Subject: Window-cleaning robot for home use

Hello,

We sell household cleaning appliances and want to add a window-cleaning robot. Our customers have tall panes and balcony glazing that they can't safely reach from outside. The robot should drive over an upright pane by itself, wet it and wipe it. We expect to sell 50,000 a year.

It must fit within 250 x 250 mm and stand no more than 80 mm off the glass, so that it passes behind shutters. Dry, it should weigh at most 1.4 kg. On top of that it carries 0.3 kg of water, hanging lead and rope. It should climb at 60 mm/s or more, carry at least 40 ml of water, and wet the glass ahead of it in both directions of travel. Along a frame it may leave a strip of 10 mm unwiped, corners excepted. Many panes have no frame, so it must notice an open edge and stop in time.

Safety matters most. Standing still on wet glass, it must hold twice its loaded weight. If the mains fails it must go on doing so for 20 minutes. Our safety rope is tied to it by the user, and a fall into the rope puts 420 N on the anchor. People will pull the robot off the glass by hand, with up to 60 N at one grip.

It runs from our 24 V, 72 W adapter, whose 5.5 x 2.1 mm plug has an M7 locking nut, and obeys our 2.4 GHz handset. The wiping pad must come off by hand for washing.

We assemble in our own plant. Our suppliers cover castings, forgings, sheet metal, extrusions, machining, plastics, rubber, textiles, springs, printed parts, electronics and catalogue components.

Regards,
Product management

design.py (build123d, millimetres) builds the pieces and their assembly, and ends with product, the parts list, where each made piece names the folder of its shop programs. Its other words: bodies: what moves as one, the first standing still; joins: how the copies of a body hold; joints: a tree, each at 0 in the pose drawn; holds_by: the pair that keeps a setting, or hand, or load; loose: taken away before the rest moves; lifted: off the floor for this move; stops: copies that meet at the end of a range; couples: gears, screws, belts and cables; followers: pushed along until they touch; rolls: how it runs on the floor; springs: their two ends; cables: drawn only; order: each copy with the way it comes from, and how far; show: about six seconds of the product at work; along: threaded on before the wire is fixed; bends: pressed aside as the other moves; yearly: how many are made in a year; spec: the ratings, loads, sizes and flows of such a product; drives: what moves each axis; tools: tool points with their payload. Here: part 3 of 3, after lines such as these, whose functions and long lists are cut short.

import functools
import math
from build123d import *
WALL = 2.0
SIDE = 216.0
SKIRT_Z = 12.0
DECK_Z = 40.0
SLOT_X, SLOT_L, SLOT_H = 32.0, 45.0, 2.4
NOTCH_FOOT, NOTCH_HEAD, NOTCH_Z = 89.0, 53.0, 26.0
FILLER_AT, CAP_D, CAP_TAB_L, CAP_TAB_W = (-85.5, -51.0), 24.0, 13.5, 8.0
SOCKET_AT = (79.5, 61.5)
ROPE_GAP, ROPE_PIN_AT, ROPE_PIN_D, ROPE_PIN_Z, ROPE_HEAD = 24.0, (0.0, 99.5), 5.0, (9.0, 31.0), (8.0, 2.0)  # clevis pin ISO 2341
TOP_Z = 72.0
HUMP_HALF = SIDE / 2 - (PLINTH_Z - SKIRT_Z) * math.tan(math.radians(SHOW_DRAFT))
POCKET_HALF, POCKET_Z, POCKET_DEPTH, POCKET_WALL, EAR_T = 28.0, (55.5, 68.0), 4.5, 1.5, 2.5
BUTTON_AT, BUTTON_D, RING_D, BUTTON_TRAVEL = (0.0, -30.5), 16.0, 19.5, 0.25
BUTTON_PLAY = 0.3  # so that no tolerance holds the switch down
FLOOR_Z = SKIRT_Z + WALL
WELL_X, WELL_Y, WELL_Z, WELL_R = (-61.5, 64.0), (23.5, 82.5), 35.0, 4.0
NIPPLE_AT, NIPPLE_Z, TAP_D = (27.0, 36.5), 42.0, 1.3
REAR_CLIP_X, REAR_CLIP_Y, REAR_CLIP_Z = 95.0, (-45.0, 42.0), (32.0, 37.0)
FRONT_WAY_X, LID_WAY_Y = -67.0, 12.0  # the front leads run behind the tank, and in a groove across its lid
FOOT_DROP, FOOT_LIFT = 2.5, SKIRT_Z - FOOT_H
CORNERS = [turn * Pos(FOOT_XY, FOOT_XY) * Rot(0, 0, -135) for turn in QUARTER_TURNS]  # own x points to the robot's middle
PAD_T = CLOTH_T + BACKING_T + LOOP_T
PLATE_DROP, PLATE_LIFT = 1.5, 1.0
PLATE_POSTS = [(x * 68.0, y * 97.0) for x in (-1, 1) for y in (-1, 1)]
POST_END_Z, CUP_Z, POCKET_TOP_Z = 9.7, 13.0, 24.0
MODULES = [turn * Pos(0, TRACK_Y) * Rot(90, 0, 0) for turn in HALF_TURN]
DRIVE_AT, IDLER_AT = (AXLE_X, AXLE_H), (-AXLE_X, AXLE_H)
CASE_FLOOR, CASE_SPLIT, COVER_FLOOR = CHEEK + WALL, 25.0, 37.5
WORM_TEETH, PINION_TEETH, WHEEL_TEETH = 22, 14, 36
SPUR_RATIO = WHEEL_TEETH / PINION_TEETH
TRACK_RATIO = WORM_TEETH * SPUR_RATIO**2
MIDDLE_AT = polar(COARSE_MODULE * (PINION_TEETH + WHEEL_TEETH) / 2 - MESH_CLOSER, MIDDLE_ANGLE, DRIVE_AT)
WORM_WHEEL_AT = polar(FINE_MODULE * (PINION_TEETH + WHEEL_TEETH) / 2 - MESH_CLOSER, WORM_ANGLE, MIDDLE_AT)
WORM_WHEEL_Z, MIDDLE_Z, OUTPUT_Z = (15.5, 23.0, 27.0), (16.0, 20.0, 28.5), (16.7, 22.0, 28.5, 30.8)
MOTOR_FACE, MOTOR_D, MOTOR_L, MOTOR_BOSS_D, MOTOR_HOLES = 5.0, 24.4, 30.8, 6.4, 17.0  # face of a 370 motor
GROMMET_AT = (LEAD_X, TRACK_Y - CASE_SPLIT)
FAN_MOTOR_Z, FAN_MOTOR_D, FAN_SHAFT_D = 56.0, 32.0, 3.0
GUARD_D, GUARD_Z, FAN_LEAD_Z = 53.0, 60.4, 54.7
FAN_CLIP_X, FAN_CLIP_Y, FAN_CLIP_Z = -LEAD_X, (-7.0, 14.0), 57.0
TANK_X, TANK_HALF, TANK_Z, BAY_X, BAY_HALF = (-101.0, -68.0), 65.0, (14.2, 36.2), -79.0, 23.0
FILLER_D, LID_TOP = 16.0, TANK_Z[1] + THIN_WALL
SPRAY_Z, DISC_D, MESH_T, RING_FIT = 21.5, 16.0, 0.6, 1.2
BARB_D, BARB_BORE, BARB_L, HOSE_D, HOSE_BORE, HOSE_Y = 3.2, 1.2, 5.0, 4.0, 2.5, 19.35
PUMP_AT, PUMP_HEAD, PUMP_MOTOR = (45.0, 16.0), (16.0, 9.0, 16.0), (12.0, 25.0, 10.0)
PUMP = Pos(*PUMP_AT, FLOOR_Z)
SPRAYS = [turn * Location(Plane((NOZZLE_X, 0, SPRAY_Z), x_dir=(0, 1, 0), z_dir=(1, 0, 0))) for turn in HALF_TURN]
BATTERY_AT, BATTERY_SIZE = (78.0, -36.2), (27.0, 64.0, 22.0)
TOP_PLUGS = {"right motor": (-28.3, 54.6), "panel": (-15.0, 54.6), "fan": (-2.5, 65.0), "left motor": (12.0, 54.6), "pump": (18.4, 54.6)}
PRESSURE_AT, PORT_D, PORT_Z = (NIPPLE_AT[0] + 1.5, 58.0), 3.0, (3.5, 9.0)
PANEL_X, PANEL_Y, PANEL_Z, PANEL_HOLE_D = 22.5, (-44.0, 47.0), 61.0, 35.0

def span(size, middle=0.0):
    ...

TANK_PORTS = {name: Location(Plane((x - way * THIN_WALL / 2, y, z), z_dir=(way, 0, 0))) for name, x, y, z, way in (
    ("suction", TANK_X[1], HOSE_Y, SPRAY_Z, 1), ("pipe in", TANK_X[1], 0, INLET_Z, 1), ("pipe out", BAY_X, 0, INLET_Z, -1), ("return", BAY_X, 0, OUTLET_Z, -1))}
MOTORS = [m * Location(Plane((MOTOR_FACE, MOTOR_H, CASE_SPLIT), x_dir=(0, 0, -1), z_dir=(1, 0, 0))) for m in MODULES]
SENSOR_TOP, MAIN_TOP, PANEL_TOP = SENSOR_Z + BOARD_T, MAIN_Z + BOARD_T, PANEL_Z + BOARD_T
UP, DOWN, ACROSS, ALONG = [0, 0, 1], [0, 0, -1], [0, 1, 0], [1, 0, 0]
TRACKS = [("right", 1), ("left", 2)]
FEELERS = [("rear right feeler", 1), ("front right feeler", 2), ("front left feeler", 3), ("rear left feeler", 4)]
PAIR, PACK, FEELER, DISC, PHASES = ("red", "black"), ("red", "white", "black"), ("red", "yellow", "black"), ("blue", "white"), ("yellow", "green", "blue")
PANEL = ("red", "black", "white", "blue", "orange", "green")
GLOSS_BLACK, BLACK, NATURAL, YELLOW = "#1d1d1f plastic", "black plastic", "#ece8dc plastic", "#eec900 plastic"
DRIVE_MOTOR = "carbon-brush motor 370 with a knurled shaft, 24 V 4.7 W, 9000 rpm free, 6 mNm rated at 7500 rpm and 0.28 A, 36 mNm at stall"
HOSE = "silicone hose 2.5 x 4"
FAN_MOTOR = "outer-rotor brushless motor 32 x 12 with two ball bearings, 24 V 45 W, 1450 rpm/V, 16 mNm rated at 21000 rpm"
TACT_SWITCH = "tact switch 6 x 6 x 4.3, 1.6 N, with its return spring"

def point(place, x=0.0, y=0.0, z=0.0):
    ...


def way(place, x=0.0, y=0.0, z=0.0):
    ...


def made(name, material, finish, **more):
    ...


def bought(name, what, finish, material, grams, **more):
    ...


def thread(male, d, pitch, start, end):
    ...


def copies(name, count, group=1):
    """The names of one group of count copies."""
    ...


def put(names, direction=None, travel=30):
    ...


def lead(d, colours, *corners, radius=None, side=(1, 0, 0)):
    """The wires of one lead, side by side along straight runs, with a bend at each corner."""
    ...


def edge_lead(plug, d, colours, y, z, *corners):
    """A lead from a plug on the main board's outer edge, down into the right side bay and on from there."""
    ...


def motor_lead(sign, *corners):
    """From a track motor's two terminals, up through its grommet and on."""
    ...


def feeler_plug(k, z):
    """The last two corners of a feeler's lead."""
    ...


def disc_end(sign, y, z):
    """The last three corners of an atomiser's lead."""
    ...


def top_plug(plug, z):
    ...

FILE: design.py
def track_steps(side, k):
    inward, outward, motor_axis = way(MODULES[k - 1], z=1), way(MODULES[k - 1], z=-1), way(MODULES[k - 1], x=1)
    inner_bush, outer_bush = copies("Bush", 2, k)
    return [
        {"group": f"{side} motor", "steps": [
            put([f"Drive motor-{k}", f"Drive motor shaft-{k}"]), put(f"Motor plate-{k}", motor_axis), put(copies("Motor screw", 2, k), motor_axis), put(f"Worm-{k}", motor_axis)]},
        {"group": f"{side} cover", "steps": [put(f"Gear cover-{k}"), put(inner_bush, outward)]},
        {"group": f"{side} frame", "steps": [put(f"Track frame-{k}"), put(outer_bush, inward)]},
        {"group": f"{side} belt", "steps": [put(f"Belt cord-{k}"), put(f"Belt-{k}", outward)]},  # the belt is cured round its cords
        # Before the cover goes on, worm, teeth and pins get 1 g of PTFE grease for plastics, NLGI 2; the idler's pin gets a film of it.
        {"group": f"{side} module", "steps": [
            put(f"Gear case-{k}"), put(copies("Gear pin", 2, k), inward), put(f"Middle gear-{k}", inward), put(f"Worm wheel-{k}", inward),
            put(f"Output shaft-{k}", inward, 55), put(f"Output gear-{k}", inward), put(f"@{side} motor", inward), put(f"@{side} cover", inward),
            put(copies("Cover screw", 3, k), inward), put(f"Drive pulley-{k}", outward), put(f"Idler pin-{k}", outward), put(f"@{side} belt", outward),
            put(f"Idler-{k}", outward), put(f"@{side} frame", outward), put(copies("Frame screw", 2, k), outward),
            put(copies("Tension screw", 2, k), way(MODULES[k - 1], x=-1))]},  # drawn up evenly to 15 N in each run, and set with thread lock
        # The motor's plug goes up through the roof ahead of the module; then the slit grommet is put round the wires and pushed in.
        put(f"@{side} module", DOWN, 45), put(copies("Module screw", 2, k), DOWN, 40), put(f"Grommet-{k}", UP)]


def spray_steps(end, k):
    back, ahead = way(SPRAYS[k - 1], z=-1), way(SPRAYS[k - 1], z=1)
    outer_ring, inner_ring = copies("O-ring", 2, k)
    return {"group": f"{end} spray", "steps": [
        put(f"Atomiser holder-{k}"), put(inner_ring, ahead), put(f"Atomiser disc-{k}", ahead), put(outer_ring, ahead),
        put(f"Nozzle-{k}", ahead), put(copies("Atomiser screw", 2, k), back)]}


product = {
    "name": "Square window-cleaning robot",
    "yearly": 50000,
    "pieces": {
        **made("Chassis", "ABS", BLACK), **made("Shell", "ABS", GLOSS_BLACK), **made("Hump", "ABS", GLOSS_BLACK), **made("Grip", "ABS", "#161617 plastic"),
        **made("Button", "PC", "#2a2a2c plastic"), **made("Button ring", "PC", "#4a4a4e plastic"), **made("Window", "PC", "#2c2c30 plastic"),
        **made("Filler cap", "silicone", "#1d1d1f rubber"),
        **made("Foot", "acetal (POM)", BLACK), **made("Plunger", "acetal (POM)", BLACK),
        **made("Foot spring", "stainless steel 304", "stainless steel"), **made("Plate spring", "stainless steel 304", "stainless steel"),
        **made("Pad plate", "ABS", "#34343a plastic"), **made("Plate seal", "rubber EPDM", "black rubber"),
        **made("Pad loop", "felt", YELLOW), **made("Pad backing", "foam", YELLOW), **made("Wiping cloth", "felt", YELLOW),
        **made("Gear case", "PA6-GF30", "dark grey plastic"), **made("Gear cover", "PA6-GF30", "dark grey plastic"), **made("Track frame", "PA6-GF30", "dark grey plastic"),
        **made("Worm", "brass C360", "brass"), **made("Worm wheel", "acetal (POM)", NATURAL), **made("Middle gear", "PA6", NATURAL), **made("Output gear", "acetal (POM)", NATURAL),
        **made("Output shaft", "stainless steel 303", "stainless steel"), **made("Bush", "sintered bronze", "bronze"), **made("Motor plate", "galvanised steel DX51D", "zinc steel"),
        **made("Drive pulley", "acetal (POM)", NATURAL), **made("Idler", "acetal (POM)", NATURAL), **made("Belt", "rubber EPDM", "black rubber"),
        **made("Idler pin", "stainless steel 303", "stainless steel"),
        **bought("Belt cord", "endless aramid cord sleeve for timing belts, 260 long, cords of 0.8 at 2.2 pitch", "#d8c25a plastic", "fabric", 1.2),
        **made("Fan housing", "ABS", "grey plastic"), **made("Fan cover", "ABS", "grey plastic"), **made("Fan gasket", "foam", "black rubber"),
        **made("Impeller", "PBT-GF30", NATURAL), **made("Shroud", "PBT-GF30", NATURAL), **made("Impeller hub", "brass C360", "brass"),
        **made("Tank", "ABS", "#c9d6dc plastic"), **made("Tank lid", "ABS", "#c9d6dc plastic"), **made("Nozzle", "ABS", BLACK), **made("Atomiser holder", "ABS", BLACK),
        **made("Wick", "felt", "white plastic"), **made("Battery pad", "foam", "black rubber"),
        **made("Main board", "FR4", "green plastic"), **made("Panel board", "FR4", "green plastic"), **made("Sensor board", "FR4", "green plastic"),
        **{name: {"bought": "TAPPING 2.9x9.5"} for name in ("Shell screw", "Hump screw", "Frame screw", "Module screw", "Fan screw", "Tank screw")},
        **{name: {"bought": "TAPPING 2.2x6.5"} for name in ("Foot screw", "Sensor screw", "Fan motor screw", "Atomiser screw", "Pump screw", "Main board screw", "Panel screw")},
        "Cover screw": {"bought": "TAPPING 2.2x9.5"},
        "Motor screw": {"bought": "ISO7045 M3x4"}, "Tension screw": {"bought": "ISO7045 M2x12"}, "Socket nut": {"bought": "ISO4035 M8x0.75"},  # all set with thread lock
        "Gear pin": {"bought": "ISO2338 3x20"}, "O-ring": {"bought": "ORING 13x1.5"},
        **bought("Rope pin", "clevis pin ISO 2341 A 5 x 22", "stainless steel", "stainless steel 303", 4.1),
        **bought("Plate screw", "flanged thread-forming screw 2.9 x 9.5, flange 8", "zinc steel", "steel", 1.0, threads=[thread(True, 2.9, -1.3, (0, 0, 0), (0, 0, -9.5))]),
        **bought("Drive motor", DRIVE_MOTOR, "zinc steel", "steel", 53, threads=[thread(False, 3, 0.5, (x, 0, 0), (x, 0, -4)) for x in span(MOTOR_HOLES)]),
        **bought("Drive motor shaft", DRIVE_MOTOR, "steel", "steel", 1.1),
        **bought("Fan stator", FAN_MOTOR, "copper", "steel", 32), **bought("Fan rotor", FAN_MOTOR, "steel", "steel", 24),
        **bought("Socket", "DC socket 5.5 x 2.1 with locking collar, 30 V 5 A", "chrome", "brass", 5, threads=[thread(True, 8, 0.75, (0, 0, 0), (0, 0, -8))]),
        **bought("Battery", "lithium pack 4S 14.8 V 800 mAh with protection board and thermistor", "#2a62b8 plastic", "lithium polymer", 86),
        **bought("Atomiser disc", "piezo mesh atomiser disc 16 mm, 160 kHz 1.5 W", "stainless steel", "stainless steel", 0.7),
        **bought("Pump", "peristaltic pump with an N20 gear motor, 3.3 V 0.4 W, 1.5 ml/min", NATURAL, "acetal (POM)", 14),
        **{name: piece for hose_name, grams in (("Suction hose", 0.9), ("Rear hose", 0.4), ("Return hose", 1.5), ("Front hose", 0.1), ("Pressure tube", 0.5))
           for name, piece in bought(hose_name, HOSE, "#dfe6e8 rubber", "silicone", grams, tube=HOSE_D).items()},
        **bought("Pressure sensor", "pressure sensor XGZP6859D, -10 kPa", BLACK, "PPS", 0.4),
        **bought("Grommet", "slit sealing grommet for a 9 mm hole and two 1 mm wires", "black rubber", "rubber", 0.4),
        **bought("Vent patch", "vent patch 8 mm, ePTFE membrane on a self-adhesive PET ring", "white plastic", "PET", 0.02),
        **bought("Hook strip", "self-adhesive hook tape 12 wide", BLACK, "PA6", 0.6, flexible=True),
        **bought("Optical switch", "slotted optical switch ITR9608", BLACK, "PC", 0.6),
        **bought("Power switch", TACT_SWITCH, "stainless steel", "PA6", 0.2), **bought("Switch key", TACT_SWITCH, BLACK, "PA6", 0.05),
    },
    "bodies": {
        "chassis": ["Chassis-1"],
        **{f"{side} {body}": [f"{name}-{k}" for name in names] for side, k in TRACKS for body, names in (
            ("track", ("Output shaft", "Output gear", "Drive pulley")), ("idler", ("Idler",)), ("middle gear", ("Middle gear",)),
            ("worm wheel", ("Worm wheel",)), ("worm", ("Drive motor shaft", "Worm")))},
        "fan": ["Fan rotor-1", "Impeller hub-1", "Impeller-1", "Shroud-1"],
        **{feeler: [f"Plunger-{k}", f"Foot-{k}", f"Foot screw-{k}"] for feeler, k in FEELERS},
        "pad plate": ["Pad plate-1", "Plate seal-1", *copies("Hook strip", 4)],
        "pad": ["Pad loop-1", "Pad backing-1", "Wiping cloth-1"],
        "button": ["Button-1"], "switch key": ["Switch key-1"],
        "filler cap": ["Filler cap-1"],
    },
    "joins": [
        *[[f"Grip-{k}", "Hump-1", "weld"] for k in (1, 2)], ["Button ring-1", "Hump-1", "glue"], ["Window-1", "Hump-1", "glue"],
        *[[f"Optical switch-{k}", f"Sensor board-{k}", "solder"] for _, k in FEELERS], ["Power switch-1", "Panel board-1", "solder"],
        ["Pressure sensor-1", "Main board-1", "solder"], ["Pressure tube-1", "Pressure sensor-1", "press"], ["Pressure tube-1", "Chassis-1", "press"],
        ["Plate seal-1", "Pad plate-1", "glue"], *[[strip, "Pad plate-1", "glue"] for strip in copies("Hook strip", 4)],
        ["Wiping cloth-1", "Pad backing-1", "sew"], ["Pad loop-1", "Pad backing-1", "sew"],
        # Each bush is also shut in, between its seat's floor and the hub beside it.
        *[join for _, k in TRACKS for join in (
            [f"Worm-{k}", f"Drive motor shaft-{k}", "press"], [f"Bush-{2 * k - 1}", f"Gear cover-{k}", "press"], [f"Bush-{2 * k}", f"Track frame-{k}", "press"],
            [f"Belt-{k}", f"Belt cord-{k}", "overmould"], [f"Grommet-{k}", "Chassis-1", "press"])],
        ["Impeller-1", "Impeller hub-1", "overmould"], ["Impeller hub-1", "Fan rotor-1", "press"], ["Shroud-1", "Impeller-1", "weld"], ["Fan gasket-1", "Fan housing-1", "glue"],
        ["Tank lid-1", "Tank-1", "weld"], ["Vent patch-1", "Tank lid-1", "glue"],
        *[[tube, end, "press"] for tube, ends in (
            ("Suction hose-1", ("Tank-1", "Pump-1")), ("Rear hose-1", ("Pump-1", "Atomiser holder-1")), ("Return hose-1", ("Atomiser holder-1", "Tank-1")),
            ("Front hose-1", ("Tank-1", "Atomiser holder-2")), ("Front hose-2", ("Tank-1", "Atomiser holder-2"))) for end in ends],
        ["Battery pad-1", "Chassis-1", "glue"], ["Battery pad-2", "Shell-1", "glue"],
    ],

    "joints": [
        *[{"name": f"{side} {body}", "type": "hinge", "on": "chassis", "moves": f"{side} {body}", "at": point(MODULES[k - 1], *at, z), "axis": ACROSS}
          for side, k in TRACKS for body, at, z in (("track", DRIVE_AT, 0), ("idler", IDLER_AT, 0), ("middle gear", MIDDLE_AT, MIDDLE_Z[1]), ("worm wheel", WORM_WHEEL_AT, CASE_SPLIT))],
        *[{"name": f"{side} worm", "type": "hinge", "on": "chassis", "moves": f"{side} worm", "at": point(MOTORS[k - 1]), "axis": ALONG} for side, k in TRACKS],
        {"name": "fan", "type": "hinge", "on": "chassis", "moves": "fan", "at": [0, 0, FAN_MOTOR_Z], "axis": UP},
        *[{"name": feeler, "type": "slide", "on": "chassis", "moves": feeler, "at": point(CORNERS[k - 1], z=FLOOR_Z), "axis": UP, "range": [-FOOT_DROP, FOOT_LIFT],
           "holds_by": "load", "lifted": True} for feeler, k in FEELERS],
        {"name": "pad plate", "type": "slide", "on": "chassis", "moves": "pad plate", "at": [*PLATE_POSTS[0], CUP_Z], "axis": UP, "range": [-PLATE_DROP, PLATE_LIFT],
         "holds_by": "load", "lifted": True},
        {"name": "pad", "type": "slide", "on": "pad plate", "moves": "pad", "at": [0, 0, PAD_T], "axis": DOWN, "range": [0, 20], "loose": True},
        {"name": "button", "type": "slide", "on": "chassis", "moves": "button", "at": [*BUTTON_AT, TOP_Z], "axis": DOWN, "range": [-BUTTON_PLAY, BUTTON_TRAVEL], "holds_by": "hand"},
        # The switch's own spring returns its key, and the button with it.
        {"name": "switch key", "type": "slide", "on": "chassis", "moves": "switch key", "at": [*BUTTON_AT, PANEL_TOP + 2], "axis": DOWN, "range": [0, BUTTON_TRAVEL]},
        {"name": "filler cap", "type": "slide", "on": "chassis", "moves": "filler cap", "at": [*FILLER_AT, DECK_Z], "axis": UP, "range": [0, 15], "loose": True},
    ],
    "stops": [
        *[stop for feeler, k in FEELERS for stop in (
            {"joint": feeler, "at": -FOOT_DROP, "between": [f"Plunger-{k}", "Chassis-1"]}, {"joint": feeler, "at": FOOT_LIFT, "between": [f"Foot-{k}", "Chassis-1"]})],
        {"joint": "pad plate", "at": -PLATE_DROP, "between": ["Pad plate-1", "Plate screw-1"]}, {"joint": "pad plate", "at": PLATE_LIFT, "between": ["Pad plate-1", "Chassis-1"]},
        {"joint": "button", "at": -BUTTON_PLAY, "between": ["Button-1", "Button ring-1"]}, {"joint": "button", "at": BUTTON_TRAVEL, "between": ["Button-1", "Switch key-1"]},
        {"joint": "switch key", "at": BUTTON_TRAVEL, "between": ["Switch key-1", "Power switch-1"]},
    ],
    "followers": [{"joint": "switch key", "between": ["Switch key-1", "Button-1"], "toward": -1}],
    "couples": [couple for side, k in TRACKS for couple in (
        {"follows": f"{side} idler", "drive": f"{side} track", "between": [f"Idler-{k}", f"Drive pulley-{k}"], "belt": f"Belt-{k}"},
        {"follows": f"{side} middle gear", "drive": f"{side} track", "ratio": -SPUR_RATIO, "between": [f"Middle gear-{k}", f"Output gear-{k}"]},
        {"follows": f"{side} worm wheel", "drive": f"{side} middle gear", "ratio": -SPUR_RATIO, "between": [f"Worm wheel-{k}", f"Middle gear-{k}"]},
        {"follows": f"{side} worm", "drive": f"{side} worm wheel", "ratio": -WORM_TEETH, "between": [f"Worm-{k}", f"Worm wheel-{k}"]})],
    "bends": [["Plate seal-1", "Chassis-1"]],
    "springs": [
        *[{"copy": f"Foot spring-{k}", "from": [feeler, point(CORNERS[k - 1], z=WALL)], "to": ["chassis", point(CORNERS[k - 1], z=SKIRT_Z)]} for feeler, k in FEELERS],
        *[{"copy": f"Plate spring-{k}", "from": ["pad plate", [x, y, CUP_Z]], "to": ["chassis", [x, y, POCKET_TOP_Z]]} for k, (x, y) in enumerate(PLATE_POSTS, 1)],
    ],
    # Suction: 2800 Pa in the pad's opening and fading across the pad is 85 N. Pad and feet take 28 N and the tracks 57 N, so at a friction of 0.8 they can pull 45 N.
    # The bridge's limit of 0.36 A allows 0.42 N m, which stretches the cords by 0.1%. At rest the worm locks.
    # On the pack alone the fan is slowed to 16500 rpm: 1730 Pa, whose friction holds twice the weight, for 23 W, or 28 minutes from 11 Wh.
    # Water: the pump circulates 1.5 ml/min past both discs, of which the one at work takes 0.7. The felt passes that at 2.2 kPa from its farthest corner.
    "drives": [
        *[{"joint": f"{side} track", "by": [f"Drive motor-{k}", f"Drive motor shaft-{k}"], "rated": 0.31, "peak": 0.42, "speed": round(7500 * 6 / TRACK_RATIO)} for side, k in TRACKS],
        {"joint": "fan", "by": ["Fan stator-1", "Fan rotor-1"], "rated": 0.016, "peak": 0.018, "speed": 21000 * 6},
    ],
    "rolls": {"along": [-1, 0, 0], "wheels": [[f"{side} {wheel}", f"{piece}-{k}"] for side, k in TRACKS for wheel, piece in (("track", "Drive pulley"), ("idler", "Idler"))]},
    "tools": [{"on": "Pad plate-1", "at": [0, 0, 0], "payload_kg": 0.3}],
    # Rails
    #   VIN    24 V 3 A    adapter > socket > socket lead > J1 > 4 A fuse. Feeds VBUS (47 W), both track bridges (13 W), the charger (6 W) and one atomiser (2 W).
    #   VBAT   14.8 V, 1.6 A (2.3 A at most)    pack > battery lead (plus, thermistor, minus) > J2, a 3 A plug > 3 A fuse > switch Q2.
    #                      The button or the controller sets Q2, and Q3 and Q4 latch it, with the fan's RUN line, through any reset; only the controller lets go.
    #                      The CC/CV charger U3 gives 0.33 A up to 16.7 V, with precharge and end of charge, in 2.8 hours.
    #   VBUS   24 or 14.8 V, 2.3 A    VIN or VBAT through D1 or D2. Feeds the fan driver and the 3.3 V converter, so the fan runs on when mains fails.
    #   3V3    0.3 A       converter U2. Feeds controller, gyroscope, pressure sensor, radio, buzzer, pump, panel and feelers.
    # Loads and inputs. Each lead ends in the keyed plug of its socket on the board; the plugs aren't drawn
    #   fan motor          MCT8316A U4 (8 A peak, 3 kHz), which loses 1.4 W at the motor's 2.4 A > J3 > three-core fan lead
    #   track motors       DRV8870 U5 and U6, limited to 0.36 A and sensed > J4 and J5 > two-core motor leads through the grommets
    #   atomiser discs     Q6 and Q7 at 160 kHz, each ringing a coil to 75 V > blocking capacitor > J10 and J11 > atomiser leads
    #   pump               Q8, on while either disc is called > J13 > pump lead
    #   edge feelers       optical switches > sensor boards > three-core feeler leads > J6 to J9 > controller U1
    #   button and lights  panel board > six-core panel lead > J12. A short press stops the tracks; a long press stops the fan too.
    #   vacuum             tap on the right well, over the gear cover's air way > silicone tube > pressure sensor U9
    "cables": [
        *edge_lead("socket", 1.5, PAIR, 100, 30.5, (58, 100, 30.5), (SOCKET_AT[0], 76, 27), (SOCKET_AT[0], SOCKET_AT[1] + 1, 27)),
        *edge_lead("battery", 1.3, PACK, 98.2, 29, (58, 96, 29), (69, 82, 29), (69, 30, 29), (BATTERY_AT[0], 10, 32), (BATTERY_AT[0], BATTERY_AT[1] + BATTERY_SIZE[1] / 2, 32)),
        *edge_lead("rear right feeler", 0.7, FEELER, 96, 32, (64, 96, 32), *feeler_plug(1, 32)),
        *edge_lead("rear left feeler", 0.7, FEELER, 100, 33, (68, 100, 33), (REAR_CLIP_X, 74, 33), (REAR_CLIP_X, -76, 33), *feeler_plug(4, 33)),
        *edge_lead("rear atomiser", 0.7, DISC, 102, 33, (68, 102, 35.5), (REAR_CLIP_X, 76, 35.5), (REAR_CLIP_X, 36, 35.5), *disc_end(1, 24, 35.5)),
        *edge_lead("front right feeler", 0.7, FEELER, 96, 32, (-64, 96, 32), *feeler_plug(2, 32)),
        *edge_lead("front left feeler", 0.7, FEELER, 100, 32, (-58, 100, 33.5), (FRONT_WAY_X, 88, 34), (FRONT_WAY_X, -76, 34), *feeler_plug(3, 34)),
        *edge_lead("front atomiser", 0.7, DISC, 102, 29.5, (-58, 102, 29.5), (FRONT_WAY_X + 2, 90, 29.5), (FRONT_WAY_X + 2, LID_WAY_Y, 29.5), (FRONT_WAY_X + 2, LID_WAY_Y, LID_TOP - 0.25),
                   (BAY_X - 4, LID_WAY_Y, LID_TOP - 0.25), *disc_end(-1, 8, 35.5)),
        # The motor leads have no loose length. The left one and the pump's lie in the fan cover's clips, outside its guard.
        *motor_lead(1, (*GROMMET_AT, 54), *top_plug("right motor", 54)),
        *motor_lead(-1, (FAN_CLIP_X, -GROMMET_AT[1], 53.3), (FAN_CLIP_X, 20, 53.3), (18, 34, 54), *top_plug("left motor", 54)),
        *lead(0.7, PAIR, point(PUMP, 0, -PUMP_HEAD[1] / 2 - PUMP_MOTOR[1], 8), point(PUMP, 0, -34.5, 8), (36, -18.5, 22), (36, -18.5, 48), (31, -17, 55.7), (FAN_CLIP_X, -12, 55.7),
              (FAN_CLIP_X, 21, 55.7), (20, 35, 56), *top_plug("pump", 56), side=UP),
        *lead(1.2, PHASES, (0, FAN_MOTOR_D / 2 - 4, FAN_LEAD_Z), (0, GUARD_D / 2 + 4, FAN_LEAD_Z), *top_plug("fan", FAN_LEAD_Z)),
        # The panel lead's loop lets the top be laid beside the chassis.
        *lead(0.7, PANEL, *[(TOP_PLUGS["panel"][0], y, PANEL_TOP + 1.8) for y in (PANEL_Y[1] - 1, 58)], (20, 70, 60), (20, 83, 56), (-32, 83, 56), (-32, 68, 56),
              (TOP_PLUGS["panel"][0], 62, 56), *top_plug("panel", 56)),
    ],
    "order": [
        put("Chassis-1"),
        *[step for side, k in TRACKS for step in track_steps(side, k)],
        *[step for _, k in FEELERS for step in (
            {"group": f"sensor {k}", "steps": [put(f"Sensor board-{k}"), put(f"Optical switch-{k}", UP)]}, put(f"@sensor {k}", UP))],
        put(copies("Sensor screw", 4), UP), put(copies("Plunger", 4), UP, 35), put(copies("Foot spring", 4), DOWN), put(copies("Foot", 4), DOWN), put(copies("Foot screw", 4), DOWN),
        spray_steps("rear", 1), spray_steps("front", 2),
        {"group": "water", "steps": [
            put("Tank-1"), put("Wick-1", UP), put("Tank lid-1", UP), put("Vent patch-1", UP), put(copies("Front hose", 2), [-1, 0, 0]), put("@front spray", [-1, 0, 0]),
            put(["Suction hose-1", "Return hose-1"], ALONG), put("Pump-1", ALONG), put("Rear hose-1", ALONG), put("@rear spray", ALONG)]},
        put("@water", UP, 40), put(copies("Tank screw", 2), UP), put(copies("Pump screw", 2), UP),
        {"group": "impeller", "steps": [put("Impeller hub-1"), put("Impeller-1", UP), put("Shroud-1", DOWN)]},  # the impeller is moulded round its hub
        {"group": "fan top", "steps": [put("Fan cover-1"), put(["Fan stator-1", "Fan rotor-1"], UP), put(copies("Fan motor screw", 3), UP), put("@impeller", DOWN)]},
        {"group": "fan base", "steps": [put("Fan housing-1"), put("Fan gasket-1", DOWN)]},
        put("@fan base", UP), put("@fan top", UP), put(copies("Fan screw", 4), UP),
        {"group": "main", "steps": [put("Main board-1"), put("Pressure sensor-1", UP)]},
        put("Rope pin-1", UP), put("Battery pad-1", UP), put("Battery-1", UP), put("@main", UP), put(copies("Main board screw", 4), UP), put("Pressure tube-1", UP),
        {"group": "panel", "steps": [put("Panel board-1"), put(["Power switch-1", "Switch key-1"], UP)]},
        {"group": "grip", "steps": [
            put("Hump-1"), {"put": ["Grip-1"], "path": [[-5, 0, 0], [0, 0, -40]]}, {"put": ["Grip-2"], "path": [[5, 0, 0], [0, 0, -40]]}, put("Window-1", UP),
            put("Button ring-1", DOWN), put("Button-1", DOWN), put("@panel", DOWN), put(copies("Panel screw", 3), DOWN)]},
        {"group": "top", "steps": [put("Shell-1"), put("Socket-1", UP), put("Socket nut-1", DOWN), put("Battery pad-2", DOWN), put("@grip", UP), put(copies("Hump screw", 4), DOWN)]},
        put("@top", UP, 70), put(copies("Shell screw", 4), DOWN),
        {"group": "plate", "steps": [put("Pad plate-1"), put("Plate seal-1", UP), put(copies("Hook strip", 4), DOWN)]},
        put(copies("Plate spring", 4), DOWN), put("@plate", DOWN), put(copies("Plate screw", 4), DOWN),
        {"group": "pad", "steps": [put("Pad loop-1"), put("Pad backing-1", DOWN), put("Wiping cloth-1", DOWN)]}, put("@pad", DOWN), put("Filler cap-1", UP),
    ],
    "show": [
        {"move": {"button": BUTTON_TRAVEL}, "seconds": 0.3}, {"move": {"button": 0, "fan": 720}, "light": True, "seconds": 0.7},
        {"move": {"roll": 180, "fan": 3600}, "seconds": 2.2, "steady": True}, {"move": {"roll": 0, "fan": 6480}, "seconds": 2.2, "steady": True},
    ],
    "spec": {"grams": 1200, "size": [SIDE + 6, SIDE + 6, TOP_Z], "volts": 24, "watts": 72,
             "loads": [{"on": "Rope pin-1", "newtons": 420, "way": ACROSS, "at": [*ROPE_PIN_AT, (FLOOR_Z + NOTCH_Z) / 2]},  # a fall into the slack rope, against the robot's own mass
                       {"on": "Grip-1", "newtons": 60, "way": UP, "at": [30, 0, POCKET_Z[1]]},  # a hand pulls it off the glass
                       {"on": "Chassis-1", "newtons": 85, "way": DOWN, "at": [0, 0, FLOOR_Z]}],  # the whole suction at 2800 Pa
             "flows": [{"of": "air", "bar": 0.028, "in": [2.2, 5, FLOOR_Z + 1], "out": [SLOT_X, 2 - HUMP_HALF, DECK_Z], "bore": 2},
                       {"of": "air", "bar": 0.028, "in": [NIPPLE_AT[0], WELL_Y[0] + 1.5, SPRAY_Z], "out": [*PRESSURE_AT, MAIN_TOP + PORT_Z[1] - 1], "bore": 1},
                       {"of": "water", "bar": 0.02, "in": point(TANK_PORTS["suction"]), "out": point(TANK_PORTS["return"]), "bore": 1}]},
}
